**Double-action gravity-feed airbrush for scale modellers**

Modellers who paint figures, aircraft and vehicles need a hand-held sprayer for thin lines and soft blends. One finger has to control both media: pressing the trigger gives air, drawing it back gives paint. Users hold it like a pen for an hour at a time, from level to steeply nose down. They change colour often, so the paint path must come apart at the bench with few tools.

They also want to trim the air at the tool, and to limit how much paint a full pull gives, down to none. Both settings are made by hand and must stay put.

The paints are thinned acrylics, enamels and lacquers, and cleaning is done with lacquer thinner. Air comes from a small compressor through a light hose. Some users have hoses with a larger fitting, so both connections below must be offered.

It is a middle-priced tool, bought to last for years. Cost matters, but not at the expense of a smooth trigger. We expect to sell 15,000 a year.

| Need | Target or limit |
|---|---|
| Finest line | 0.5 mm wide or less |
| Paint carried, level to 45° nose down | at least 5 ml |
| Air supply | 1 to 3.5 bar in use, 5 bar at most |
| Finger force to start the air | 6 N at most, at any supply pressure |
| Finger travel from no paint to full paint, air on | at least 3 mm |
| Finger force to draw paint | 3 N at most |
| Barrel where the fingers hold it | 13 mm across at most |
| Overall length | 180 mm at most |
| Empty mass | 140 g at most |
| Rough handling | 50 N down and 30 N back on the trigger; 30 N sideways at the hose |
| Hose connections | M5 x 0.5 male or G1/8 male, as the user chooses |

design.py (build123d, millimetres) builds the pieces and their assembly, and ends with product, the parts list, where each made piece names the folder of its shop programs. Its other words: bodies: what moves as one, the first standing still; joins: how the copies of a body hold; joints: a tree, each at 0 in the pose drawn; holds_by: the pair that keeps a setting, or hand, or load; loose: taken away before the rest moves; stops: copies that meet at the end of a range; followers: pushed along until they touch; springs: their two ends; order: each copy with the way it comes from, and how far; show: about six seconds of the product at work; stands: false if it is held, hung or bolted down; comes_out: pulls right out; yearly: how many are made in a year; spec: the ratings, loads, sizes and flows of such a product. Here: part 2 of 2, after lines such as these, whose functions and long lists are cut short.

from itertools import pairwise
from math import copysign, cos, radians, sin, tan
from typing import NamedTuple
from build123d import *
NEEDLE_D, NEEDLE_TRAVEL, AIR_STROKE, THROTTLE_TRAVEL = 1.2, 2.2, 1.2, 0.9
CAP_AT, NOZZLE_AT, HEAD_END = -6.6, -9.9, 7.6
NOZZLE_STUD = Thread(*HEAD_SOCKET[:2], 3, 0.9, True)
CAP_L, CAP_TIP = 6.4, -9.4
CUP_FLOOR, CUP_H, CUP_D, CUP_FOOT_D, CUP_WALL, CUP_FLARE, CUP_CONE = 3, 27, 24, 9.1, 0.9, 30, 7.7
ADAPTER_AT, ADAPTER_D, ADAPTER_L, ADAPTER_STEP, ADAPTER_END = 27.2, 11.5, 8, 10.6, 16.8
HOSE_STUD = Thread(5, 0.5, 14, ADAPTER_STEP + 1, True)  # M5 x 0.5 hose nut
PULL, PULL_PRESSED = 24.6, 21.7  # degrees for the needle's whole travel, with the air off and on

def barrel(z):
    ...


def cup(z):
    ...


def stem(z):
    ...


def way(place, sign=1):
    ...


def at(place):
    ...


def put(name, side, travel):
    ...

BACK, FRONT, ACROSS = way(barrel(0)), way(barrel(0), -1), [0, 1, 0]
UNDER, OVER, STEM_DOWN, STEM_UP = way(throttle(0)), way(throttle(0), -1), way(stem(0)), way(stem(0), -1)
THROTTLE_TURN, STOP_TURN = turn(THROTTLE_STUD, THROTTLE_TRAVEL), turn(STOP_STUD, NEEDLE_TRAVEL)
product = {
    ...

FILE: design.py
    "order": [
        {"put": ["Body-1"]}, put("Cup", way(cup(0)), 15), put("Throttle boss", UNDER, 10), put("Air stem", STEM_DOWN, 10),
        put("Needle packing", BACK, 55), put("Packing screw", BACK, 55),
        put("Piston seal", STEM_DOWN, 15),
        {"group": "air valve", "steps": [
            {"put": ["Valve body-1"]}, put("Valve seal", STEM_UP, 12),
            {"group": "poppet", "steps": [{"put": ["Valve pin-1"]}, put("Seat ring", STEM_UP, 15)]},
            put("@poppet", STEM_DOWN, 25), put("Valve spring", STEM_DOWN, 12), put("Valve retainer", STEM_DOWN, 5)]},
        put("@air valve", STEM_DOWN, 15),
        {"group": "air throttle", "steps": [
            {"put": ["Throttle gland-1"]}, put("Gland seal", OVER, 5),
            {"group": "throttle pin", "steps": [{"put": ["Throttle screw-1"]}, put("Throttle seal", UNDER, 12)]},
            put("@throttle pin", OVER, 14), put("Throttle knob", UNDER, 5)]},
        put("@air throttle", UNDER, 8),
        {"group": "head", "steps": [{"put": ["Head-1"]}, put("Head seal", BACK, 10), put("Paint seal", BACK, 3)]},
        put("@head", FRONT, 10), put("Nozzle", FRONT, 5), put("Nozzle cap", FRONT, 12), put("Needle cap", FRONT, 5),
        put("Rocker", OVER, 12),
        {"group": "lever", "steps": [{"put": ["Piston-1"]}, put("Trigger", STEM_UP, 6), put("Trigger pin", ACROSS, 5)]},
        put("@lever", STEM_UP, 18),
        put("Chuck tube", BACK, 25), put("Needle spring", BACK, 30), put("Spring case", BACK, 35), put("Needle", BACK, 120), put("Chuck nut", BACK, 35),
        {"group": "tail", "steps": [
            {"put": ["Handle-1"]},
            {"group": "stop", "steps": [{"put": ["Stop screw-1"]}, put("Friction ring", FRONT, 25)]},
            put("@stop", BACK, 30)]},
        put("@tail", BACK, 55),
        {"group": "adapter", "steps": [{"put": ["Hose adapter-1"]}, put("Adapter seal", STEM_UP, 10)]},
        put("@adapter", STEM_DOWN, 10), put("Lid", way(cup(0)), 6),
    ],
    "spec": {
        "grams": 127, "mates": [["Valve body-1", "G1/8"], ["Hose adapter-1", "M5x0.5"]],
        "work": [{"drive": "pull", "by": "finger", "out": "needle", "travel": NEEDLE_TRAVEL}, {"drive": "press", "by": "finger", "out": "valve", "travel": AIR_STROKE}],
        "loads": [{"in": "Valve body-1", "bar": 5.2}, {"joint": "press", "newtons": 50}, {"joint": "pull", "newtons": 30},
                  {"on": "Hose adapter-1", "newtons": 30, "way": BACK, "at": at(stem(ADAPTER_AT + HOSE_STUD.start))}],
        "flows": [
            {"of": "air", "bar": 3.4, "in": at(stem(ADAPTER_AT + ADAPTER_END - 1)), "out": at(barrel(CAP_AT + CAP_TIP + 1.2) * Pos(0, 0.75, 0)),
             "open": {"press": AIR_STROKE}, "shut": {"press": 0}},
            {"of": "paint", "bar": 0, "in": at(cup(CUP_H)), "out": at(barrel(NOZZLE_AT + NOZZLE_STUD.start + 0.25) * Pos(0.7, 0, 0)),
             "open": {"press": AIR_STROKE, "pull": PULL_PRESSED}}],
    },
    "show": [
        {"move": {"lid": 12}, "seconds": 0.7}, {"move": {"lid": 0}, "seconds": 0.7},
        {"move": {"press": AIR_STROKE}, "seconds": 0.6}, {"move": {"pull": PULL_PRESSED}, "seconds": 1.2},
        {"move": {"pull": 0}, "seconds": 1}, {"move": {"press": 0}, "seconds": 0.5},
        {"move": {"throttle": THROTTLE_TURN / 2, "stop": STOP_TURN / 2}, "seconds": 1.3},
    ],
}
